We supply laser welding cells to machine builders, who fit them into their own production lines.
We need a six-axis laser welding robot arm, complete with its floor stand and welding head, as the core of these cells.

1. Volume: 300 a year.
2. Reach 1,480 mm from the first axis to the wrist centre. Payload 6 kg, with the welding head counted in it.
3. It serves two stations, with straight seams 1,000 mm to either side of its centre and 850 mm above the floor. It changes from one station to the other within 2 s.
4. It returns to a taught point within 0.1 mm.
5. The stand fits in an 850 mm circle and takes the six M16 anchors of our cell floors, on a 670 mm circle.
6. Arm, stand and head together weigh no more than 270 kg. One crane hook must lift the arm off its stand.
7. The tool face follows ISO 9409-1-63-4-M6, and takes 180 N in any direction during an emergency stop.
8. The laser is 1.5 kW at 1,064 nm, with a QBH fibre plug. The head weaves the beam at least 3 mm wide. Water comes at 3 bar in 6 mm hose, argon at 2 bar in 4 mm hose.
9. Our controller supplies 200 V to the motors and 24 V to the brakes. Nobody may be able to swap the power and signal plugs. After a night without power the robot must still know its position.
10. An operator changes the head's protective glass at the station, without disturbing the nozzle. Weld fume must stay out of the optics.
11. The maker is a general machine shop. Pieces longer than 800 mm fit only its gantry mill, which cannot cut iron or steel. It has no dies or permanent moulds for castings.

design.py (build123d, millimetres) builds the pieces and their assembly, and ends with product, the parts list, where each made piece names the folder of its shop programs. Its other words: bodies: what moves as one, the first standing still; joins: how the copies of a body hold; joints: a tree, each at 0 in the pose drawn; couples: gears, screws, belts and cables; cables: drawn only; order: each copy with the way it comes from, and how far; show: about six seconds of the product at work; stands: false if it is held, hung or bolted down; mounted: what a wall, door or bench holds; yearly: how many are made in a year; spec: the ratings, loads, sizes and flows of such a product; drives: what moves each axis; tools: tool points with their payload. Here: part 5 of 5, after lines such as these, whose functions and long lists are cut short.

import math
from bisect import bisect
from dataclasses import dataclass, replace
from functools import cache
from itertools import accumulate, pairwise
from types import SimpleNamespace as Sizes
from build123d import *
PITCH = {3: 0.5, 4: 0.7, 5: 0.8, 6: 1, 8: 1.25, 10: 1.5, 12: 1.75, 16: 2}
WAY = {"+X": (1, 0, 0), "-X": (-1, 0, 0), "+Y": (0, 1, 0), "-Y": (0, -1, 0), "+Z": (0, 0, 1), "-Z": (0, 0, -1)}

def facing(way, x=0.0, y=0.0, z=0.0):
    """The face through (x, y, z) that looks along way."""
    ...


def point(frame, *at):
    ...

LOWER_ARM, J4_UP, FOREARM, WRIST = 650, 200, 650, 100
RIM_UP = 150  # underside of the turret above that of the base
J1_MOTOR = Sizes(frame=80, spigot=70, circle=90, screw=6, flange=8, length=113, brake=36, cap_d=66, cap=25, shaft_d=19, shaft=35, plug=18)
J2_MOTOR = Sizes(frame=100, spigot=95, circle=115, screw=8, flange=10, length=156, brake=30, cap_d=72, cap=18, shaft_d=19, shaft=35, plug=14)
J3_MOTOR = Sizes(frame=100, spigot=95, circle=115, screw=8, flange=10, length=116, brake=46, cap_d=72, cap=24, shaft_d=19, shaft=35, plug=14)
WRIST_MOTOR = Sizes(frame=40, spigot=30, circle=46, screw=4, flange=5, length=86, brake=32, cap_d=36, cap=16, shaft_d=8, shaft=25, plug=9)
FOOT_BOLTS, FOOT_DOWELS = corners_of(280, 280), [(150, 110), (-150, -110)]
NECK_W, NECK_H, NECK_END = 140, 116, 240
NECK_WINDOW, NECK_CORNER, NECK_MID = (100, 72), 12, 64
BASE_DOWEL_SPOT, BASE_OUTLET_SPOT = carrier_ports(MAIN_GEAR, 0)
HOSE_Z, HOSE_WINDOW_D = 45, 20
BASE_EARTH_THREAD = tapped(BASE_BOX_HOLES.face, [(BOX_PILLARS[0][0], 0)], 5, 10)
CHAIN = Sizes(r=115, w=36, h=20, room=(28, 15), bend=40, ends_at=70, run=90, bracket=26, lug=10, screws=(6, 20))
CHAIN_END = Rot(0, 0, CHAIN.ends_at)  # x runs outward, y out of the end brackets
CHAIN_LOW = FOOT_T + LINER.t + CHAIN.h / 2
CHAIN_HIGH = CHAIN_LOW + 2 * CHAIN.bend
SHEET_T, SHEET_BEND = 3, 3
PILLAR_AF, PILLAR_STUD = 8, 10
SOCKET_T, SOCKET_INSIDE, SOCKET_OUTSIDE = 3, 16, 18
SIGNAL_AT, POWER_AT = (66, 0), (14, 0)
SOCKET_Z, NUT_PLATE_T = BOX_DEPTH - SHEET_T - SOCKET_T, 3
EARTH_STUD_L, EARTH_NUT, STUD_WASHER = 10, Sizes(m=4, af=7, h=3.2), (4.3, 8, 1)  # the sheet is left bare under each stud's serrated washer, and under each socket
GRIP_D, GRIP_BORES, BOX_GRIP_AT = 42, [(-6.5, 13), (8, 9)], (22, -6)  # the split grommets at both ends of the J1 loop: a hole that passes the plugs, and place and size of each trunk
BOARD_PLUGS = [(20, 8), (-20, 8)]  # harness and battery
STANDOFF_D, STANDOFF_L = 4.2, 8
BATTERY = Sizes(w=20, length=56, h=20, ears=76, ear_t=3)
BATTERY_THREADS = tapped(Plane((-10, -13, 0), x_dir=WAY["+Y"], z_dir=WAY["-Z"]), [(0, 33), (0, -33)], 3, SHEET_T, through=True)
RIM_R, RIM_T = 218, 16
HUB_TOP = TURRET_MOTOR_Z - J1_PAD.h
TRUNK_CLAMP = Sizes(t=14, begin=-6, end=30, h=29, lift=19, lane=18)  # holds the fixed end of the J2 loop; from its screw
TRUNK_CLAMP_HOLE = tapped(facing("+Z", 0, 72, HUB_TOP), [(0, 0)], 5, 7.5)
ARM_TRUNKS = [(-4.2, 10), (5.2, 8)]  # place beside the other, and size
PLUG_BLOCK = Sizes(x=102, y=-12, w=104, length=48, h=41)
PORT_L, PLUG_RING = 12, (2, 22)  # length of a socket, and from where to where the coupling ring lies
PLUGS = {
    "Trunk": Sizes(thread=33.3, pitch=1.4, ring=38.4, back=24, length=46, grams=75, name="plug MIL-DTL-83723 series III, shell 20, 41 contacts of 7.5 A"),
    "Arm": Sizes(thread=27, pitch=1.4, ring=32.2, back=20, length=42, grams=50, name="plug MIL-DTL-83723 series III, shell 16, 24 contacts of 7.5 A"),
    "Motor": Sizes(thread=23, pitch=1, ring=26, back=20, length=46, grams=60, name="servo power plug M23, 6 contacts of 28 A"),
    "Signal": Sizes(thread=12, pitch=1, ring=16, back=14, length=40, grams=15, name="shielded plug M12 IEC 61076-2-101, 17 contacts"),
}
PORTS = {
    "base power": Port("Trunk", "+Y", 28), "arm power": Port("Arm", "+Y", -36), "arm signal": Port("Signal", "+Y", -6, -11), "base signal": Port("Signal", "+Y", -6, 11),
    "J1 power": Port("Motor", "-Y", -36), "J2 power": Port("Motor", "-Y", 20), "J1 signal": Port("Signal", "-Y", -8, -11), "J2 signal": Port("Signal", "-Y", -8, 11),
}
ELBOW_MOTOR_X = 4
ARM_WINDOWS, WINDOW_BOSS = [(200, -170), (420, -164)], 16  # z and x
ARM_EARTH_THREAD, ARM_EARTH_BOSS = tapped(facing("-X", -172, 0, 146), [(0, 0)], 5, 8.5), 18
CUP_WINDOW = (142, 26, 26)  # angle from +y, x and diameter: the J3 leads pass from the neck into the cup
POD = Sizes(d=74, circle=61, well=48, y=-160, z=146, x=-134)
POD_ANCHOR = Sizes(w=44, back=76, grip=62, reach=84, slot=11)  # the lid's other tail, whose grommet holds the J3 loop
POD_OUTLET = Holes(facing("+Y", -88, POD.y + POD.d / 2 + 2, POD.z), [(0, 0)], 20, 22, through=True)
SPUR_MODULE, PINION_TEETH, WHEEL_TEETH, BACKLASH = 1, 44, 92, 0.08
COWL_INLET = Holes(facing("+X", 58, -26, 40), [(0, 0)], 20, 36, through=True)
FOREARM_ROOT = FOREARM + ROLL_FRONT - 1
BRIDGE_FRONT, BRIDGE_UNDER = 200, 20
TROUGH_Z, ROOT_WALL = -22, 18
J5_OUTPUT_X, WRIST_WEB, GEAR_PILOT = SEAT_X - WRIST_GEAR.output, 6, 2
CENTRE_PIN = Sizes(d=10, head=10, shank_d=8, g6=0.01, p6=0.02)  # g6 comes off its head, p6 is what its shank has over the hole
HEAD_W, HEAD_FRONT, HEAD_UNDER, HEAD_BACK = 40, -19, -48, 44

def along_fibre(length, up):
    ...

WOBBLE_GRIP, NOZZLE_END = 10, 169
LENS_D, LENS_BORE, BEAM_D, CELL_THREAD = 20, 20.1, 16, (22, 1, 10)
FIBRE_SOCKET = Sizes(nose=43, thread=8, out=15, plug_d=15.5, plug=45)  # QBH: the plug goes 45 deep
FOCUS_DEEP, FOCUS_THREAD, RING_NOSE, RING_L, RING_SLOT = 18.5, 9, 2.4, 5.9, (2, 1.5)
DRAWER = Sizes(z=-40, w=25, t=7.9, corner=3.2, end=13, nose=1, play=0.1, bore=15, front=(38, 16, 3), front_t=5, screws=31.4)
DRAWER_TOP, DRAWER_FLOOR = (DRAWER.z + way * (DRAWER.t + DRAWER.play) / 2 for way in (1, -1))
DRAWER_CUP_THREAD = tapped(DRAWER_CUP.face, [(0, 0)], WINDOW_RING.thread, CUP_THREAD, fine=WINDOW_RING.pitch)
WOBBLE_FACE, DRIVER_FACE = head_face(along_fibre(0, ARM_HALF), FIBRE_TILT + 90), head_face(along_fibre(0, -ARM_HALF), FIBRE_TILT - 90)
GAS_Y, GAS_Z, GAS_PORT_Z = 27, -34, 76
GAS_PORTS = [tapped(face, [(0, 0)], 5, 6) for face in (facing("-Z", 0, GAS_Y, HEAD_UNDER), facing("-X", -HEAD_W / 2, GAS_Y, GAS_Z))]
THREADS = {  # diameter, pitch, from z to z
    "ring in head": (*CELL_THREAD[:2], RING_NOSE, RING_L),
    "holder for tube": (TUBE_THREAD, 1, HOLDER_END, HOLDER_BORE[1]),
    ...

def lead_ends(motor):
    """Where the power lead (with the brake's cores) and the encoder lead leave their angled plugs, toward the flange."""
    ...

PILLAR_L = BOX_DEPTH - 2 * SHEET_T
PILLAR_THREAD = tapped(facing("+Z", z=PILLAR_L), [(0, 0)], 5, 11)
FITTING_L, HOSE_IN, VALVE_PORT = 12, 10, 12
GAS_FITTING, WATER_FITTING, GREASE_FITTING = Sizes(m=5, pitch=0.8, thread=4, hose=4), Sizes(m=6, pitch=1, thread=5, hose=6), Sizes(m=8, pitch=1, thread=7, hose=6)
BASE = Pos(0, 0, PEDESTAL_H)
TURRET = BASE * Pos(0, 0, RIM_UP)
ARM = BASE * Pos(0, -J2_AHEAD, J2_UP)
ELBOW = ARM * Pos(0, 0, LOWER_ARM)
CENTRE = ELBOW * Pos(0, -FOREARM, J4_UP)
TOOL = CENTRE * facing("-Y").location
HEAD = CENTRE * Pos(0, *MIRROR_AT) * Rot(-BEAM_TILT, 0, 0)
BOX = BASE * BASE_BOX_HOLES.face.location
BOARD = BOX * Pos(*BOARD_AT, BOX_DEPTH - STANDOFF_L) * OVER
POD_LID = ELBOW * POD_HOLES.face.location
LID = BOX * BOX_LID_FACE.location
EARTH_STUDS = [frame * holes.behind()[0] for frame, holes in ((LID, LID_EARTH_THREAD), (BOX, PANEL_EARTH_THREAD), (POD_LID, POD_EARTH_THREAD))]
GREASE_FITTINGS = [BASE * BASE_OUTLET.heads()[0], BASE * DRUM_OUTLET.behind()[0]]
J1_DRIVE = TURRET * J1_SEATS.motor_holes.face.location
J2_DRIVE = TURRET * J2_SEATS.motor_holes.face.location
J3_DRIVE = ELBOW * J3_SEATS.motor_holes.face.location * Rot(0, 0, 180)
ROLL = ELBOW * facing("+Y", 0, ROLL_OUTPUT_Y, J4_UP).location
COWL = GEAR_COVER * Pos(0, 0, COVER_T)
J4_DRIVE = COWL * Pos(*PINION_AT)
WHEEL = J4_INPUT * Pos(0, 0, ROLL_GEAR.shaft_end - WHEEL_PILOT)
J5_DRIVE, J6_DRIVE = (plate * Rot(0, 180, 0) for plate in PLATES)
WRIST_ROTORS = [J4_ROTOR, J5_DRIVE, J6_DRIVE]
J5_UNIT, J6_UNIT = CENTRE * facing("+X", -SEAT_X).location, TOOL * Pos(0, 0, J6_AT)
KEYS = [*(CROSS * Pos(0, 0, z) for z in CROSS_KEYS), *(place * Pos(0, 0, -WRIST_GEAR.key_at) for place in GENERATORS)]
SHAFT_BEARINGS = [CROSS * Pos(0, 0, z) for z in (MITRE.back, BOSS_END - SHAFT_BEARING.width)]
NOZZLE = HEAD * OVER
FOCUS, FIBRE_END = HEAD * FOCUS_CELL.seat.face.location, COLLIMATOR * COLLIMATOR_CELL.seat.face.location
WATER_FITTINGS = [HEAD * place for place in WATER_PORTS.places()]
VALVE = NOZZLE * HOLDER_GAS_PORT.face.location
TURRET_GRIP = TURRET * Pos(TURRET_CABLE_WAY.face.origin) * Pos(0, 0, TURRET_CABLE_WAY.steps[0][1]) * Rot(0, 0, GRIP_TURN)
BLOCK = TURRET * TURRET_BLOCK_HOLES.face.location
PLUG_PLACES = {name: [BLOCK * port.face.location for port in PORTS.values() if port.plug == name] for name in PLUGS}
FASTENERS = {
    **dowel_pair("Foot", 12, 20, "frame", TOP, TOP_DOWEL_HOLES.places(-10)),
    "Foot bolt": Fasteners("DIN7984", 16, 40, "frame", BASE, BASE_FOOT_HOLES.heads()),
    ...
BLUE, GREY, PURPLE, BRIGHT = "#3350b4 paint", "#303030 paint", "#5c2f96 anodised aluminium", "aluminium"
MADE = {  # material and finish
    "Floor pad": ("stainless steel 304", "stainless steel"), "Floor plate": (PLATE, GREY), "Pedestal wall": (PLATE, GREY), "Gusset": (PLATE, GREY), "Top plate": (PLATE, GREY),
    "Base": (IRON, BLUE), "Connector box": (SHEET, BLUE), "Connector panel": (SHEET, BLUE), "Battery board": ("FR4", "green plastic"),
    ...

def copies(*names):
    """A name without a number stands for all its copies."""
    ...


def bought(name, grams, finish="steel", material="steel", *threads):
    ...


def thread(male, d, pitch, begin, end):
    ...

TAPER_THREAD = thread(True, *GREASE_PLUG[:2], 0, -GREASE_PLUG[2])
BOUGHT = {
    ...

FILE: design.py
    "Battery": bought("encoder battery, lithium thionyl chloride AA 3.6 V 2.4 Ah, in a holder with leads", 32, "black plastic", "ABS"),
    "Pillar": bought(f"hexagon pillar M5x{PILLAR_L}, male and female", 42, "zinc steel", "steel", thread(True, 5, PITCH[5], 0, -PILLAR_STUD), *PILLAR_THREAD.threads()),
    "Standoff": {"bought": f"STANDOFF M3x{STANDOFF_L}"},
    "Focusing lens": bought("fused silica lens D20 F150, coated for 1064 nm", 3, "clear", "glass"),
    "Collimating lens": bought("fused silica lens D20 F50, coated for 1064 nm", 3, "clear", "glass"),
    "Window": bought("protective window D20x2, fused silica", 1.4, "clear", "glass"),

    "Fibre socket": bought("QBH fibre receptacle with bayonet and interlock contacts", 45, PURPLE, "aluminium", thread(True, *CELL_THREAD[:2], 0, -FIBRE_SOCKET.thread)),
    "Wobble motor": bought("galvanometer 15 V 1 A with a 15 x 25 mirror", 90, PURPLE, "aluminium"),
    "Wobble driver": bought("galvanometer driver 15 V 2 A, with a 65 C cut-out in the laser's interlock", 70, PURPLE, "aluminium"),
    **{
        f"{name} fitting": bought(f"push-in fitting M{size.m}x{size.pitch}, for {size.hose} mm hose", size.hose, "nickel", "brass", thread(True, size.m, size.pitch, 0, -size.thread))
        for name, size in (("Gas", GAS_FITTING), ("Water", WATER_FITTING), ("Grease", GREASE_FITTING))
    },
    "Gas valve": bought("swivelling elbow throttle M5, for 4 mm hose", 9, PURPLE, "aluminium", thread(True, 5, PITCH[5], 0, -GAS_FITTING.thread)),
    **{name: {"bought": group.name} for name, group in FASTENERS.items()},
    **{
        name: bought(f"diamond dowel pin {group.d} x {group.length}, hardened and ground, shank p6", round(group.d**2 * group.length / 200, 1))
        for name, group in FASTENERS.items() if group.standard == "diamond"
    },
    "J5 centre dowel": bought(f"shouldered dowel pin, head {CENTRE_PIN.d} g6 x {CENTRE_PIN.head}, shank {CENTRE_PIN.shank_d} p6 x {WRIST_WEB}, hardened and ground", 8.3),
    "Foot bolt": bought("low head cap screw DIN 7984 M16x40, 10.9", 82, "blackened steel", "steel", thread(True, 16, PITCH[16], 0, -40)),
    **{name: bought("taper plug DIN 906 M8x1, coated to seal", 2, "zinc steel", "steel", TAPER_THREAD) for name, group in FASTENERS.items() if group.standard == "DIN906"},
    "Water plug": bought("taper plug DIN 906 M8x1, stainless, coated to seal", 2, "stainless steel", "stainless steel 316", TAPER_THREAD),
}
PLANNED_THREADS = {
    "Head body": [thread(False, *CELL_THREAD[:2], DRAWER_TOP, DRAWER.z + FOCUS_THREAD)],
    "Window drawer": DRAWER_CUP_THREAD.threads(),
    "Lens ring": [thread(True, *THREADS["ring in head"])],
    "Nozzle holder": [thread(False, *THREADS["holder for tube"])],
    "Lock nut": [thread(False, *THREADS["nut for tube"])],
    "Nozzle tube": [thread(True, *THREADS["tube in holder"]), thread(False, *THREADS["tube for tip"])],
    "Nozzle tip": [thread(True, *THREADS["tip in tube"])],
}


def fixed_parts(part, k=1):
    return [f"{part} {name}-{k}" for name in ("stator", "brake", "encoder")]


def whole_motor(part, k=1):
    return [*fixed_parts(part, k), f"{part} rotor-{k}"]


BODIES = {
    "frame": ["Floor plate", "Base", "Main reducer carrier-1"],
    "turret": [
        "Turret", "Turret lid", "Chain upper run", "Plug block", *(f"{name} plug" for name in PLUGS), "Turret grommet", "Trunk clamp", "J1 buffer", *fixed_parts("J1"), *fixed_parts("J2"),
        *(f"{name}-{k}" for name in ("Main reducer case", "Main O-ring", "Input seal") for k in (1, 2)),
    ],
    "lower arm": ["Lower arm", "Main reducer carrier-2", "Elbow reducer carrier", "Hub lid", "Top lid", "Cable lid", "Arm grommet-1", "Arm grommet-2", "J2 buffer", "J3 buffer", "J2 washer", "J3 washer", "Earth washer-2"],
    "elbow": ["Elbow housing", "Hatch plug", "Hatch O-ring", "Pod lid", "Socket-2", "Stud washer-3", "Earth nut-3", "Arm grommet-3", "Elbow reducer case", "Elbow O-ring", "Input seal-3", *fixed_parts("J3"), "J4 circular spline", "Roll O-ring", "Gear gasket", "Gear cover", "Tube seal", "Motor seal", "Cowl", "Cable bush-1", "Cable bush-2", *fixed_parts("Wrist", 1)],
    "forearm": [
        "Forearm", "J4 flexspline", "Cable tube", "Collar O-ring", "Root O-ring", "Trough grommet", "Left cover", "Right cover", "Motor plate", *fixed_parts("Wrist", 2), *fixed_parts("Wrist", 3), "J5 belt", "J6 belt",
        "Wrist circular spline-1", "Trunnion", "Shaft seal", "Support bearing inner ring", "Shaft bearing outer ring-1", "Shaft bearing outer ring-2",
    ],
    "wrist": ["Wrist body", "Wrist flexspline-1", "Support bearing outer ring", "Wrist circular spline-2", "Wrist cap"],
    "flange": [
        "Tool flange", "Wrist flexspline-2", "Tool stem", "Tool spacer", "Head bracket", "Head slide", "Head body", "Head lid", "Collimator", "Fibre socket", "Focusing lens", "Collimating lens",
        *(f"{name}-{k}" for name in ("Window", "Window seal", "Head O-ring", "Gas fitting") for k in (1, 2)), "Water fitting", "Lens ring", "Window drawer", "Collimator spacer",
        "Window-3", "Window seal-3", "Window ring", "Drawer gasket", "Slide ring", "Slide O-ring", "Wobble O-ring",
        "Wobble motor", "Wobble driver", "Gas valve", "Nozzle holder", "Nozzle tube", "Lock nut", "Nozzle tip",
    ],
    "J1 rotor": ["J1 rotor", "Main input gear-1", "Seal washer-1"],
    "J2 rotor": ["J2 rotor", "Main input gear-2", "Seal washer-2"],
    "J3 rotor": ["J3 rotor", "Elbow input gear", "Seal washer-3"],
    "J4 input": ["J4 wave generator", "Roll wheel"],
    "J4 rotor": ["Wrist rotor-1", "Motor key-1", "Roll pinion"],
    "J5 input": ["Wrist wave generator-1", "Key-3", "Large pulley"],
    "J5 rotor": ["Wrist rotor-2", "Motor key-2", "Small pulley-1"],
    "J6 input": ["Wrist wave generator-2", "Key-4", "Mitre gear-2", "Mitre shim"],
    "cross shaft": ["Cross shaft", "Key-1", "Key-2", "Mitre gear-1", "Small pulley-3", "Shaft bearing inner ring-1", "Shaft bearing inner ring-2"],
    "J6 rotor": ["Wrist rotor-3", "Motor key-3", "Small pulley-2"],
}


def hinge(name, on, moves, frame, axis, *limits):
    return {"name": name, "type": "hinge", "on": on, "moves": moves, "at": point(frame), "axis": WAY[axis], **({"range": limits} if limits else {})}


def shaft(name, on, frame, axis):
    return hinge(name, on, name, frame, axis)


def geared(follows, drive, ratio, *between, **more):
    return {"follows": follows, "drive": drive, "ratio": ratio, "between": between, **more}


def drive(joint, part, k, rated, peak, speed, **more):
    return {"joint": joint, "by": [f"{part} stator-{k}", f"{part} rotor-{k}"], "rated": rated, "peak": peak, "speed": speed, "brake": True, **more}


def way_of(frame, sign=1):
    """Where the z of frame points."""
    return [round(sign * v, 5) + 0.0 for v in frame.z_axis.direction]


def first(*names):
    return {"put": copies(*names)}


def put(way, travel, *names, **more):
    return {"put": copies(*names), "from": WAY[way] if isinstance(way, str) else way, "travel": travel, **more}


def screw_in(name, travel=60):
    """The steps that fit those screws or pins, each along its axis."""
    group, ways = FASTENERS[name], {}
    for copy, place in zip(copies(name), group.places):
        ways.setdefault(tuple(way_of(group.frame * place)), []).append(copy)
    return [put(way, travel, *names) for way, names in ways.items()]


def built_aside(name, way, travel, *steps):
    return [{"group": name, "steps": list(steps)}, {"put": [f"@{name}"], **({"from": WAY[way] if isinstance(way, str) else way, "travel": travel} if way else {})}]


def big_motor(joint, way, back, gear):
    """A motor with its input gear, and the grease plugs beside it."""
    steps = first(*whole_motor(joint)), put(back, 40, gear), put(back, 20, f"Seal washer-{joint[1]}"), *screw_in(f"{joint} input screw")
    return [*screw_in(f"{joint} grease plug", 100), *built_aside(f"{joint} motor", way, 140, *steps), *screw_in(f"{joint} motor screw", 200)]


def belt_motor(joint, k, way):
    """The endless belt is slipped over its pulleys with the plate slid forward, and then tensioned; "wound" stands for that."""
    steps = first(*whole_motor("Wrist", k + 1)), key_in(k + 1, "Motor key", WRIST_ROTORS), put(way, 30, f"Motor plate-{k}"), *screw_in(f"{joint} motor screw", 110), put(way, 20, f"Small pulley-{k}"), *screw_in(f"{joint} motor set screw", 20)
    return [*built_aside(f"{joint} motor", way, 140, *steps), *screw_in(f"{joint} plate screw"), {"put": [f"{joint} belt-1"], "in_place": "wound"}]


def one_by_one(frame, travel, *names):
    return [put(way_of(frame), travel, name) for name in names]


def earth_stud(screw, k):
    return [*screw_in(screw), *one_by_one(EARTH_STUDS[k - 1], 120, f"Stud washer-{k}", f"Earth nut-{k}")]


def cable_gland(k):
    """The two halves of a cable lid, closed round their grommet."""
    return built_aside(f"gland {k}", "-X", 20, first(f"Arm grommet-{k}"), put("+Z", 20, f"Cable lid-{2 * k - 1}"), put("-Z", 20, f"Cable lid-{2 * k}"))


def key_in(k, name="Key", shafts=KEYS):
    return put(way_of(shafts[k - 1] * facing("+X").location), 45, f"{name}-{k}")


def wrist_unit(k):
    return [f"Wrist {name}-{k}" for name in ("circular spline", "flexspline", "wave generator")]


ORDER = [
    *built_aside(
        "stand", None, 0,
        first("Floor plate"), put("-Z", 20, "Floor pad"), *(put("+Z", 20, wall) for wall in copies("Pedestal wall")), put("+Z", 180, "Gusset"),
        *built_aside("top plate", "+Z", 30, first("Top plate"), put("-Z", 20, "Weld nut")), *screw_in("Foot dowel"), *screw_in("Foot diamond pin"),
    ),
    *built_aside(
        "base and turret", "+Z", 30,
        first("Turret"), put("+Z", 60, "Input seal-1"),
        *built_aside("J1 reducer", "-Z", 60, first("Main reducer case-1", "Main reducer carrier-1"), put("+Z", 20, "Main O-ring-1")),
        *screw_in("J1 case screw"), put("-Z", 30, "J1 buffer"), *screw_in("J1 buffer screw"),
        *built_aside(
            "base", "-Z", 60,
            first("Base"), *screw_in("J1 carrier dowel"), put("+Z", 140, "Well liner"),
            put("-Z", 110, "Grease fitting-1"), {"put": ["Grease fitting-2"], "path": [[12, 0, 0], [0, 0, 120]]}, *screw_in("J1 outlet plug"),
            # the trunks lie in the chain from here on
            put("+Z", 140, "Chain lower run", "Chain upper run"), *screw_in("Chain foot screw", 40),
        ),
        *screw_in("J1 carrier screw", 140), *screw_in("Chain riser screw", 120),
    ),
    *({"put": [bolt], "path": [[0, 0, 60], [x, 0, 0]]} for bolt, (x, _) in zip(copies("Foot bolt"), FOOT_BOLTS)),
    *big_motor("J1", "+Z", "-Z", "Main input gear-1"),
    *screw_in("Lift hole screw", 200), put("+Z", 120, "Turret grommet"), put("+Z", 160, "Trunk clamp"), *screw_in("Trunk clamp screw", 160),
    put("+Z", 160, "Plug block"), *screw_in("Plug block screw", 160),
    *(put(way_of(place), PORT_L, f"{name} plug-{k}") for name, places in PLUG_PLACES.items() for k, place in enumerate(places, 1)),
    put("+X", 60, "Input seal-2"),
    *built_aside("J2 reducer", "-X", 80, first("Main reducer case-2", "Main reducer carrier-2"), put("+X", 20, "Main O-ring-2")), *screw_in("J2 case screw"),
    *built_aside(
        "lower arm", "-X", 90,
        first("Lower arm"), put("+X", 30, "J2 buffer", "J3 buffer"), *screw_in("J2 buffer screw"), *screw_in("Arm buffer screw", 80), *screw_in("Arm carrier dowel"), *screw_in("Arm outlet plug"),
    ),
    put("-X", 60, "J2 washer"), *screw_in("J2 carrier screw"),
    *big_motor("J2", "+X", "-X", "Main input gear-2"),
    *built_aside(
        "elbow", "+X", 200,
        first("Elbow housing"), put("+X", 80, "Input seal-3"), *screw_in("Gear cover dowel"), *screw_in("Gear cover diamond pin"), *screw_in("J4 grease plug"),
        *built_aside("J3 reducer", "-X", 70, first("Elbow reducer case", "Elbow reducer carrier"), put("+X", 20, "Elbow O-ring")), *screw_in("J3 case screw"),
    ),
    put("-X", 60, "J3 washer"), *screw_in("J3 carrier screw"),
    *big_motor("J3", "+X", "-X", "Elbow input gear"),
    *built_aside(
        "forearm", "-Y", 120,
        first("Forearm"), put("-Z", 20, "Trough grommet"),
        *built_aside("cable tube", "+Y", 30, first("Cable tube"), *screw_in("Tube dowel"), put("-Y", 20, "Collar O-ring")), put("+Y", 110, "Root O-ring"),
        *screw_in("J4 output dowel"), put("+Y", 110, "J4 circular spline", "J4 flexspline", "J4 wave generator"), *screw_in("J4 output screw", 100), put("+Y", 70, "Roll O-ring"),
        *built_aside("wrist body", "-Y", 110, first("Wrist body"), *screw_in("J5 centre dowel"), *screw_in("J5 output dowel"), *screw_in("Wrist grease plug")),
        *built_aside("J5 reducer", "-X", 70, first(*wrist_unit(1)), key_in(3), put("-X", 20, "Large pulley"), *screw_in("J5 input set screw", 30)), *screw_in("J5 case screw"), *screw_in("J5 output screw", 120),
        *built_aside(
            "trunnion", "+X", 80,
            first("Trunnion"), put("-X", 20, "Shaft seal"), put("-X", 20, "Shaft bearing inner ring-1", "Shaft bearing outer ring-1"), put("+X", 20, "Shaft bearing inner ring-2", "Shaft bearing outer ring-2"),
            put("+X", 60, "Cross shaft"), key_in(1), key_in(2), put("-X", 30, "Mitre gear-1"), *screw_in("Cross mitre set screw"), put("+X", 20, "Small pulley-3"), *screw_in("Cross pulley set screw"),
            put("-X", 50, "Support bearing inner ring", "Support bearing outer ring"),
        ),
        *screw_in("Trunnion screw"),
        *built_aside("J6 reducer", "-Y", 70, first(*wrist_unit(2)), put("+Y", 20, "Mitre shim"), key_in(4), put("+Y", 30, "Mitre gear-2"), *screw_in("J6 mitre set screw")),
        put("-Y", 40, "Wrist cap"), *screw_in("Cap screw"), *built_aside("tool flange", "-Y", 20, first("Tool flange"), *screw_in("J6 output dowel")), *screw_in("J6 output screw"),
        *belt_motor("J5", 1, "-X"), *belt_motor("J6", 2, "+X"),
        put("-X", 20, "Right cover"), *screw_in("Right cover screw"), put("+X", 20, "Left cover"), *screw_in("Left cover screw"),
    ),
    *screw_in("J4 case screw"), put("+Y", 50, "Roll wheel"), *screw_in("Wheel screw"), put("+Y", 30, "Gear gasket"),
    *built_aside(
        "J4 motor", "+Y", 40,
        first("Gear cover"), put("+Y", 20, "Tube seal", "Motor seal"), put("+Y", 40, *whole_motor("Wrist", 1)), *screw_in("J4 motor screw", 120),
        key_in(1, "Motor key", WRIST_ROTORS), put("-Y", 30, "Roll pinion"), *screw_in("Pinion set screw", 130),
    ),
    *screw_in("Gear cover screw", 130), put("+Y", 130, "Cowl"), *screw_in("Cowl screw", 160), put("+Y", 20, "Cable bush-1"), put("-X", 20, "Cable bush-2"),
    *built_aside("pod lid", "-X", 70, first("Pod lid"), put("-X", 30, "Socket-2"), *screw_in("Pod socket screw"), *earth_stud("Pod earth screw", 3)), *screw_in("Pod lid screw"), put("+Y", 20, "Arm grommet-3"),
    *built_aside("hatch", "+X", 20, first("Hatch plug"), put("-X", 20, "Hatch O-ring")),
    put("-X", 20, "Hub lid", "Top lid"), *cable_gland(1), *cable_gland(2), *screw_in("Arm lid screw"), put("-X", 20, "Earth washer-2"), *screw_in("Arm earth screw"),
    put("+Z", 40, "Turret lid"), *screw_in("Turret lid screw"),
    *built_aside("box", "+Y", 20, first("Connector box"), put("-Y", 20, "Box grommet")), put("+Y", 130, "Pillar"),
    put("+Y", 120, "Earth washer-1"), *screw_in("Base earth screw", 120),
    *built_aside(
        "panel", "+Y", 120,
        first("Connector panel"), put("+Y", 20, "Standoff"), put("-Y", 120, "Battery board"), *screw_in("Board screw", 120),
        put("-Y", 130, "Socket-1", "Power socket"), put("-Y", 120, "Nut plate", "Power nut plate"), *screw_in("Socket screw"),
        *earth_stud("Panel earth screw", 2), {"put": ["Panel seal-1"], "in_place": "wound"},
    ),
    *screw_in("Panel screw"), put("+Z", 20, "Lid gasket"),
    *built_aside("box lid", "+Z", 60, first("Box lid"), put("-Z", 20, "Battery"), *screw_in("Battery screw"), *earth_stud("Earth screw", 1)), *screw_in("Box lid screw"),
    *screw_in("Flange dowel"), put("-Y", 20, "Tool stem"), *screw_in("Stem screw", 100), *screw_in("Stem dowel"), put("-Y", 20, "Tool spacer"), *screw_in("Spacer screw"),
    *screw_in("Spacer dowel"), put("-Y", 20, "Head bracket"), *screw_in("Bracket screw"),
    *built_aside(
        "laser head", "-Z", 70,
        first("Head body"), *screw_in("Water plug", 20), put("-X", 20, "Water fitting"), put(way_of(NOZZLE), 20, "Gas fitting-1"), put("-X", 20, "Gas fitting-2"),
        *screw_in("Saddle dowel", 20), *screw_in("Saddle diamond pin", 20), put("+Y", 20, "Head slide"), *screw_in("Saddle screw"),
        *built_aside("wobble motor", way_of(HEAD * WOBBLE_FACE.location), 50, first("Wobble motor"), put(way_of(HEAD * WOBBLE_FACE.location, -1), 30, "Wobble O-ring")),
        put(way_of(HEAD * DRIVER_FACE.location), 20, "Wobble driver"), *screw_in("Wobble screw", 40),
        put("+X", 20, "Head O-ring-1"), put("+X", 20, "Head lid"), *screw_in("Head lid screw"),
        *one_by_one(FIBRE_END, 60, "Collimating lens", "Collimator spacer", "Head O-ring-2", "Collimator"), *screw_in("Collimator screw"),
        *one_by_one(FIBRE_END, 60, "Window-2", "Window seal-2", "Fibre socket"), *screw_in("Socket lock screw"), *one_by_one(FOCUS, 40, "Focusing lens", "Window seal-3", "Window-3", "Lens ring", "Slide ring", "Slide O-ring"),
        # the holder comes on square, so that the gas hose slides into the valve
        *built_aside("nozzle", way_of(NOZZLE), 20, first("Nozzle holder"), put(way_of(VALVE), 20, "Gas valve")), *screw_in("Holder screw"),
        *one_by_one(NOZZLE, 70, "Nozzle tube", "Lock nut", "Nozzle tip"),
        *built_aside("drawer", "-X", 40, first("Window drawer"), put("+X", 40, "Drawer gasket"), *one_by_one(HEAD, 15, "Window seal-1", "Window-1", "Window ring")), *screw_in("Drawer screw"),
    ),
    put("-X", 60, "Cheek dowel", "Cheek diamond pin"), *screw_in("Cheek screw"),
]


def on(body, frame, *points):
    return [(body, Vector(point(frame, *at))) for at in points]


def lead(d, *corners, finish="black rubber"):
    """A cable along straights between corners, bent at each as gently as its neighbours allow."""
    ways = [(b - a).normalized() for (_, a), (_, b) in pairwise(corners)]
    turns = [0, *(math.tan(math.radians(a.get_angle(b)) / 2) for a, b in pairwise(ways)), 0]
    room = [(b - a).length / max(s + t, 1e-6) for ((_, a), (_, b)), (s, t) in zip(pairwise(corners), pairwise(turns))]
    stations = [(*corners[0], ways[0])]
    for k, (body, corner) in enumerate(corners[1:-1], 1):
        reach = turns[k] * min(room[k - 1], room[k], 12 * d)
        stations += [(body, corner - ways[k - 1] * reach, ways[k - 1]), (body, corner + ways[k] * reach, ways[k])]
    stations.append((*corners[-1], ways[-1]))
    apart = [a for a, b in pairwise(stations) if (b[1] - a[1]).length > 1] + stations[-1:]
    return {"d": d, "finish": finish, "through": [[body, [round(v, 2) for v in at], [round(v, 3) for v in way]] for body, at, way in apart]}


def from_plug(body, drive_at, motor, k, straight):
    """The start of a motor's power (k = 0) or encoder lead (k = 1)."""
    x, y, z = lead_ends(motor)[k]
    return on(body, drive_at, (x, y, z), (x, y, z - straight))


def to_port(name, straight):
    """The end of a cable in its plug on the plug block."""
    port = PORTS[name]
    return on("turret", BLOCK * port.face.location, *((0, 0, PLUGS[port.plug].length + z) for z in (straight, 0)))


def to_stud(body, k, straight):
    """The end of an earth lead on its stud."""
    return on(body, EARTH_STUDS[k - 1], *((0, 0, EARTH_STUD_L - SHEET_T + z) for z in (straight, 0)))


def base_trunk(k, socket_at, radius, past, port):
    """From a socket through the neck, round the drum in the energy chain, and up to the plug block. A grommet grips each end."""
    (u, d), x = GRIP_BORES[k], -socket_at[0]
    inside, lane, z, riser = NECK_END + SOCKET_BACK, -BOX_GRIP_AT[0] - u, NECK_MID + BOX_GRIP_AT[1], point(TURRET_GRIP, u)[:2]
    mouth, level = point(CHAIN_END, radius, CHAIN.bracket), HUB_TOP + PORTS[port].face.origin.Z
    entry = CHAIN.bracket + (mouth[0] - lane) / math.sin(math.radians(CHAIN.ends_at))
    neck = on("frame", BASE, (x, inside, NECK_MID), (x, inside - 15, NECK_MID), *((lane, NECK_END + y, z) for y in (21, 6, -4, -24)))
    before = lead(d, *neck, *on("frame", BASE * CHAIN_END, *((radius, y, CHAIN_LOW) for y in (entry, CHAIN.bracket))))
    tub = on("turret", TURRET, (*riser, CHAIN_HIGH - RIM_UP), (*riser, RIM_T / 2), (*riser, RIM_T + 3), (*riser, level), (*past, level))
    after = lead(d, *on("turret", BASE * CHAIN_END, (radius, CHAIN.bracket, CHAIN_HIGH)), *tub, *to_port(port, 32))

    def in_chain(body, z, way):
        frames = [BASE * CHAIN_END * Rot(0, 0, -angle) * facing(way, radius, 0, z).location for angle in range(0, CHAIN.run + 1, 30)]
        return [[body, point(frame), way_of(frame)] for frame in frames]

    bend = ["frame", point(BASE * CHAIN_END * Rot(0, 0, -CHAIN.run), radius, -CHAIN.bend, CHAIN_LOW + CHAIN.bend), WAY["+Z"]]
    return {**before, "through": [*before["through"], *in_chain("frame", CHAIN_LOW, "-Y"), bend, *in_chain("turret", CHAIN_HIGH, "+Y")[::-1], *after["through"]]}


def arm_trunk(side, d, port):
    """From the plug block through the clamp behind the J1 motor, in a loop to the arm, up inside it, and in a loop to the pod's anchor and socket."""
    (low, low_x), (high, high_x), lane = *ARM_WINDOWS, POD.x - POD_ANCHOR.grip + side
    mouth, (_, y, z) = POD.x - SHEET_T - SOCKET_OUTSIDE, point(TRUNK_CLAMP_HOLE.face.location, 0, TRUNK_CLAMP.lane + side, TRUNK_CLAMP.lift)
    return lead(
        d,
        *to_port(port, y - PLUG_BLOCK.y - PLUG_BLOCK.length / 2 - PLUGS[PORTS[port].plug].length)[::-1],
        *on("turret", TURRET, (TRUNK_CLAMP.t, y, z), (-TRUNK_CLAMP.t, y, z), (-80 - side / 2, y, z), (-135 - side / 2, 12 + 1.2 * side, 72), (-160, 6 + 1.3 * side, 135), (-215 + side, -10 + 1.3 * side, 230)),
        *on("lower arm", ARM, (-214 + side, 84 + side, low - 50 + side), (-214 + side, side, low), *((low_x + x, side, low) for x in (-7, 0, 42))),
        *on("lower arm", ARM, *((high_x + x, side, high) for x in (42, 0, -7)), (-208 + side, side, high), (-208 + side, 84, high + 50 - side)),
        *on("elbow", ELBOW, (-200 + side, 125, 40), (lane, 45, POD.z), (lane, POD.y + side, POD.z), (mouth, POD.y + side, POD.z)),
    )


def pod_way(side, lift):
    """From the pod's socket out of its back and into the cowl, read from the cowl."""
    outlet, inlet = POD_OUTLET.face.origin, point(ELBOW.inverse() * COWL * COWL_INLET.face.location)
    y = inlet[1] - side
    return on("elbow", ELBOW, (inlet[0] - 2, y, inlet[2] + lift), (outlet.X + side, y, inlet[2] + lift - 6), (outlet.X + side, outlet.Y + 4, POD.z + lift), (outlet.X + side, POD.y - side, POD.z + lift), (POD_INSIDE, POD.y - side, POD.z + lift))


def wrist_lead(drive_at, k, hole_x, side, lift):
    """From J5 or J6 down into the trough and through the cable tube."""
    start = from_plug("forearm", drive_at, WRIST_MOTOR, k, 21.6 + 28.8 * k)
    x, y, _ = point(CENTRE.inverse(), *start[1][1])
    trough = on("forearm", CENTRE, (x, y, BRIDGE_UNDER + 9.5), (x, y, BRIDGE_UNDER - 2), (x, y, lift - 6), (hole_x, 370, lift - 6), (side, 405, lift), (side, FOREARM_ROOT - ROOT_WALL, lift))
    return lead(THIN, *start, *trough, *on("elbow", ELBOW, (side, -86 + lift / 2, J4_UP + lift), (-4 + side, -68 + side + lift / 2, J4_UP - 22 + lift)), *pod_way(-side, lift + LANE / 2))


def j3_lead(d, k, x):
    """From the plug into the cup, through its window, and up the neck."""
    start = from_plug("elbow", J3_DRIVE, J3_MOTOR, k, lead_ends(J3_MOTOR)[k][2] + ELBOW_MOTOR_X - x - 6)
    side = x - CUP_WINDOW[1]
    return lead(d, *start, *on("elbow", ELBOW, (x, -56, 40), (x, -108 + side, 82), (side, POD.y + 6 - side, 114), (-60, POD.y - side, 132), (-100, POD.y - side, 135), (POD_INSIDE, POD.y - side, 135)))


THIN, LANE = 4.5, 4.8  # leads of the wrist motors, and their spacing in a bundle
POD_INSIDE, SOCKET_BACK = POD.x - SHEET_T + SOCKET_INSIDE, SOCKET_Z - SOCKET_INSIDE

# Rails. The controller's cabinet holds the mains fuse, the six drives, the brake relays, and the stop circuit, which slows the drives on a ramp of at most twice the payload's weight, and only then cuts them and drops the brakes.
#   200 V from the drives, by the power socket and the 13 mm trunk to the plug block: J1 4.5 A (13 peak) and J2 8 A (24 peak, on two contacts a phase) on
#     1.5 mm2 by their own leads; on by the 10 mm trunk to Socket-2 in the pod: J3 5.6 A (17 peak, on three contacts a phase) on 1 mm2, and J4, J5 and J6
#     1.3 A (4 peak) on 0.3 mm2.
#   24 V 3 A for the six brakes, one relay and one core each and a common return, in the same trunks and power leads. That fills 33 contacts of the power socket.
#   5 V 1 A for the six encoders, by Socket-1 to the fuse on the battery board and back, and on with their serial pairs by the 9 and 8 mm trunks and the encoder leads.
#   3.6 V from the battery, through a resistor and a diode on the board, to the encoders' back-up pins; they draw 0.2 mA from it while the 5 V is off.
#   Earth runs from the power socket to the studs of panel and box lid and the screw of box and base, from the 10 mm trunk to the lower arm's screw and the stud of
#     the pod's lid, and in each power lead to its motor and so to turret, elbow and forearm. The sockets' shells lie on bare sheet.
#   15 V 2 A from the laser source to the wobble driver's socket, and by its lead to the wobble motor. Fibre, water and gas end at their fittings.
# The trunks are loose ETFE cores in a greased sleeve, so that each core bends by itself, round 17 of its diameters or more.
# Motor leads are drawn in from the pod with their plugs on, which pass every bush and tube one at a time.
# The box lid's two leads have slack, so that it can be laid beside the box. The plug on the pod and the earth leads' ring lugs aren't drawn
EARTH_GREEN, HOSE_BLUE = "#9ac22a plastic", "#3350b4 plastic"
CABLES = [
    base_trunk(0, POWER_AT, CHAIN.r + 6, (62, 135), "base power"),
    base_trunk(1, SIGNAL_AT, CHAIN.r - 7, (50, 116), "base signal"),
    lead(3, *on("frame", BOX, (0, 0, SOCKET_BACK), (0, 0, 62), (-14, -16, 14), (-45, -16, 14), (-45, 4, 36)), *to_stud("frame", 1, 24), finish=EARTH_GREEN),
    lead(3, *on("frame", BOX, (8, 13, SOCKET_BACK), (8, 13, 64)), *to_stud("frame", 2, 32), finish=EARTH_GREEN),
    lead(3, *on("elbow", POD_LID, (-71, 6, 66), (-52, 14, 66), (-52, 14, 42)), *to_stud("elbow", 3, 12), finish=EARTH_GREEN),
    lead(3, *on("frame", BOX, (22, 13, SOCKET_BACK), (22, 13, 60), (60, 12, 36), (*BASE_EARTH_THREAD.spots[0], 24), (*BASE_EARTH_THREAD.spots[0], SHEET_T + 6)), finish=EARTH_GREEN),
    lead(3, *on("lower arm", ARM, (-180, -4, ARM_WINDOWS[0][0] - 5), (-196, 0, 172), (-196, 0, ARM_EARTH_THREAD.face.origin.Z)), *on("lower arm", ARM * ARM_EARTH_THREAD.face.location, (0, 0, 6)), finish=EARTH_GREEN),
    lead(4, *on("frame", BOX, (58, -10, SOCKET_BACK), (58, -26, 50), (-30, -26, 50)), *on("frame", BOARD, (*BOARD_PLUGS[0], 9))),
    lead(3, *on("frame", LID * BATTERY_THREADS.face.location, (0, 20, BATTERY.h), (0, 20, BATTERY.h + 18)), *on("frame", BOX, (-36, 14, 14), (-78, 8, 14)), *on("frame", BOARD, (*BOARD_PLUGS[1], 30), (*BOARD_PLUGS[1], 9))),
    lead(7, *from_plug("turret", J1_DRIVE, J1_MOTOR, 0, 62), *on("turret", TURRET, (22, -107, 73)), *to_port("J1 power", 25)),
    lead(6, *from_plug("turret", J1_DRIVE, J1_MOTOR, 1, 104), *on("turret", TURRET, (45, -97, 61)), *to_port("J1 signal", 21)),
    lead(8, *from_plug("turret", J2_DRIVE, J2_MOTOR, 0, 100), *on("turret", TURRET, (1, -114, 112)), *to_port("J2 power", 28)),
    lead(6, *from_plug("turret", J2_DRIVE, J2_MOTOR, 1, 134), *on("turret", TURRET, (-9, -97, 100)), *to_port("J2 signal", 21)),
    *(arm_trunk(*trunk, port) for trunk, port in zip(ARM_TRUNKS, ("arm power", "arm signal"))),
    j3_lead(7, 0, 30),
    j3_lead(6, 1, 21),
    *(lead(THIN, *from_plug("elbow", J4_DRIVE, WRIST_MOTOR, k, 18 + 29 * k), *on("elbow", ELBOW, (0, -70 - side, 169)), *pod_way(side, -LANE)) for k, side in enumerate((-LANE / 2, LANE / 2))),
    *(wrist_lead(drive_at, k, way * (4 + 6 * k), way * LANE / 2, (0.5 - k) * LANE) for drive_at, way in ((J5_DRIVE, -1), (J6_DRIVE, 1)) for k in (0, 1)),
    lead(3, *on("flange", HEAD, *((x, *along_fibre(length, up)) for x, length, up in ((-19, 60, -28), (-32, 60, -28), (-32, 36, 22), (-19, 36, 22))))),
    lead(GAS_FITTING.hose, *on("flange", NOZZLE, (0, -GAS_Y, FITTING_L - HOSE_IN - HEAD_UNDER), (0, -GAS_Y, GAS_PORT_Z - VALVE_PORT + HOSE_IN)), finish=HOSE_BLUE),
    lead(GREASE_FITTING.hose, *on("frame", GREASE_FITTINGS[0], (0, 0, FITTING_L - HOSE_IN)), *on("frame", BASE, (*BASE_OUTLET_SPOT, HOSE_Z)), *on("frame", GREASE_FITTINGS[1], (0, 0, FITTING_L - HOSE_IN)), finish=HOSE_BLUE),
]

# Two welding stations, one on each side. J1 to J6 over the start of a straight seam 1,000 out and 850 up, then at its start, middle and end.
OVER_SEAM, SEAM = (63, 12, -18, 22, 49, -36), [(63, 20, -13, 22, 49, -36), (72, 14, -5, 16, 45, -25), (82, 11, -1, 7, 42, -12)]


def move(angles, seconds, side=1, **more):
    return {"move": {f"J{k}": angle * (side if k in (1, 4, 6) else 1) for k, angle in enumerate(angles, 1)}, "seconds": seconds, **more}


def weld_seam(side, swing):
    return [move(OVER_SEAM, swing, side), move(SEAM[0], 0.3, side), *(move(angles, 0.6, side, steady=True) for angles in SEAM[1:])]


PRESSED_IN = {
    "Foot dowel": "Top plate", "J1 carrier dowel": "Base", "Standoff": "Connector panel", "Arm carrier dowel": "Lower arm", "Gear cover dowel": "Elbow housing",
    "J4 output dowel": "Forearm", "Trough grommet": "Forearm", "J5 output dowel": "Wrist body", "Flange dowel": "Tool flange", "Stem dowel": "Tool stem",
    "Spacer dowel": "Tool spacer", "Cheek dowel": "Head bracket", "Saddle dowel": "Head body",
    "Tube dowel": "Cable tube", "Motor seal": "Gear cover", "Shaft seal": "Trunnion", "J5 centre dowel": "Wrist body", "J6 output dowel": "Tool flange",
    "Foot diamond pin": "Top plate", "Gear cover diamond pin": "Elbow housing", "Cheek diamond pin": "Head bracket", "Saddle diamond pin": "Head body",
}

product = {
    "name": "Six-axis laser welding robot",
    "yearly": 300,

    "pieces": {
        **{name: {"folder": name.lower().replace(" ", "_"), "material": material, "finish": finish, **({"threads": PLANNED_THREADS[name]} if name in PLANNED_THREADS else {})} for name, (material, finish) in MADE.items()},
        **BOUGHT,
    },
    "bodies": {body: copies(*names, *(name for name, group in FASTENERS.items() if group.body == body)) for body, names in BODIES.items()},
    "joins": [
        *([copy, "Floor plate-1", "weld"] for copy in copies("Floor pad", "Pedestal wall", "Gusset")),
        *([copy, "Top plate-1", "weld"] for copy in copies("Pedestal wall", "Weld nut")),
        *([f"Pedestal wall-{k}", other, "weld"] for k in range(1, 7) for other in (f"Pedestal wall-{k % 6 + 1}", f"Gusset-{k}")),
        *([copy, f"{host}-1", "press"] for name, host in PRESSED_IN.items() for copy in copies(name)),
        ["Panel seal-1", "Connector panel-1", "glue"],
        ["Input seal-1", "Turret-1", "press"], ["Input seal-2", "Turret-1", "press"], ["Input seal-3", "Elbow housing-1", "press"], ["Tube seal-1", "Gear cover-1", "press"],
        ["Box grommet-1", "Connector box-1", "press"], ["Turret grommet-1", "Turret-1", "press"],
        *([f"Arm grommet-{(k + 1) // 2}", f"Cable lid-{k}", "press"] for k in range(1, 5)), ["Arm grommet-3", "Pod lid-1", "press"],
        ["Hatch O-ring-1", "Hatch plug-1", "press"], ["Hatch O-ring-1", "Elbow housing-1", "press"], ["Cable bush-1", "Elbow housing-1", "press"], ["Cable bush-2", "Cowl-1", "press"],
    ],
    "joints": [
        hinge("J1", "frame", "turret", TURRET, "+Z", -155, 155),
        hinge("J2", "turret", "lower arm", ARM, "+X", -68, 130),
        hinge("J3", "lower arm", "elbow", ELBOW, "+X", -110, 75),
        hinge("J4", "elbow", "forearm", ROLL, "-Y", -153, 153),
        hinge("J5", "forearm", "wrist", CENTRE, "+X", -120, 130),  # with the fibre plugged in, the tool's limits in the controller keep it between -65 and 90
        hinge("J6", "wrist", "flange", TOOL * Pos(0, 0, WRIST), "-Y", -360, 360),
        shaft("J1 rotor", "turret", J1_DRIVE, "+Z"),
        shaft("J2 rotor", "turret", J2_DRIVE, "+X"),
        shaft("J3 rotor", "elbow", J3_DRIVE, "+X"),
        shaft("J4 input", "elbow", WHEEL, "-Y"),
        shaft("J4 rotor", "elbow", J4_DRIVE, "-Y"),
        shaft("J5 input", "forearm", J5_UNIT, "+X"),
        shaft("J5 rotor", "forearm", J5_DRIVE, "+X"),
        shaft("J6 input", "wrist", J6_UNIT, "-Y"),
        shaft("cross shaft", "wrist", SHAFT_BEARINGS[0], "+X"),
        shaft("J6 rotor", "forearm", J6_DRIVE, "+X"),
    ],
    "couples": [
        geared("J1 rotor", "J1", -164, "Main input gear-1", "Main reducer carrier-1", unit=True),
        geared("J2 rotor", "J2", 164, "Main input gear-2", "Main reducer carrier-2", unit=True),
        geared("J3 rotor", "J3", -149, "Elbow input gear-1", "Elbow reducer carrier-1", unit=True),
        geared("J4 input", "J4", -50, "J4 wave generator-1", "J4 flexspline-1", unit=True),
        geared("J4 rotor", "J4 input", -WHEEL_TEETH / PINION_TEETH, "Roll pinion-1", "Roll wheel-1"),
        geared("J5 input", "J5", -50, "Wrist wave generator-1", "Wrist flexspline-1", unit=True),
        {"follows": "J5 rotor", "drive": "J5 input", "between": ["Small pulley-1", "Large pulley-1"], "belt": "J5 belt-1"},
        geared("J6 input", "J6", -50, "Wrist wave generator-2", "Wrist flexspline-2", unit=True),
        geared("cross shaft", "J6 input", -1, "Mitre gear-1", "Mitre gear-2"),
        {"follows": "J6 rotor", "drive": "cross shaft", "between": ["Small pulley-2", "Small pulley-3"], "belt": "J6 belt-1"},
    ],
    "drives": [
        drive("J1", "J1", 1, 314, 780, 106),
        drive("J2", "J2", 1, 627, 1500, 135),
        drive("J3", "J3", 1, 286, 700, 128),
        drive("J4", "Wrist", 1, 31, 90, 168),
        drive("J5", "Wrist", 2, 22, 44, 324),
        drive("J6", "Wrist", 3, 12.7, 36, 504, **{"with": "J5"}),
    ],
    "tools": [{"on": "Tool flange-1", "at": point(TOOL, 0, 0, WRIST), "payload_kg": 6}],
    "cables": CABLES,
    "order": ORDER,
    "show": [*weld_seam(-1, 0.9), *weld_seam(1, 1.6), move([0] * 6, 0.9)],
    "stands": False,
    "mounted": copies("Floor pad"),  # the site's six anchors pass through pads and floor plate and aren't drawn
    "spec": {
        "grams": 239000,
        "volts": 200,
        "loads": [{"on": "Tool flange-1", "newtons": 180}],  # the payload at three times its weight
        "flows": [  # cooling water through the head; shielding gas through the head and, after the hose, through the nozzle
            {"of": "water", "bar": 3, "in": point(WATER_FITTINGS[0], 0, 0, FITTING_L - 1), "out": point(WATER_FITTINGS[1], 0, 0, FITTING_L - 1), "bore": 2.5},
            {"of": "argon", "bar": 2, "in": point(HEAD * GAS_PORTS[1].face.location, 0, 0, FITTING_L - 1), "out": point(HEAD * GAS_PORTS[0].face.location, 0, 0, FITTING_L - 1), "bore": 2},
            {"of": "argon", "bar": 0.2, "in": point(NOZZLE, 0, -GAS_Y, GAS_PORT_Z), "out": point(NOZZLE, 0, 0, NOZZLE_END - 1), "bore": 2},
        ],
        "mates": [["Tool flange-1", "PCD 63"]],
    },
}
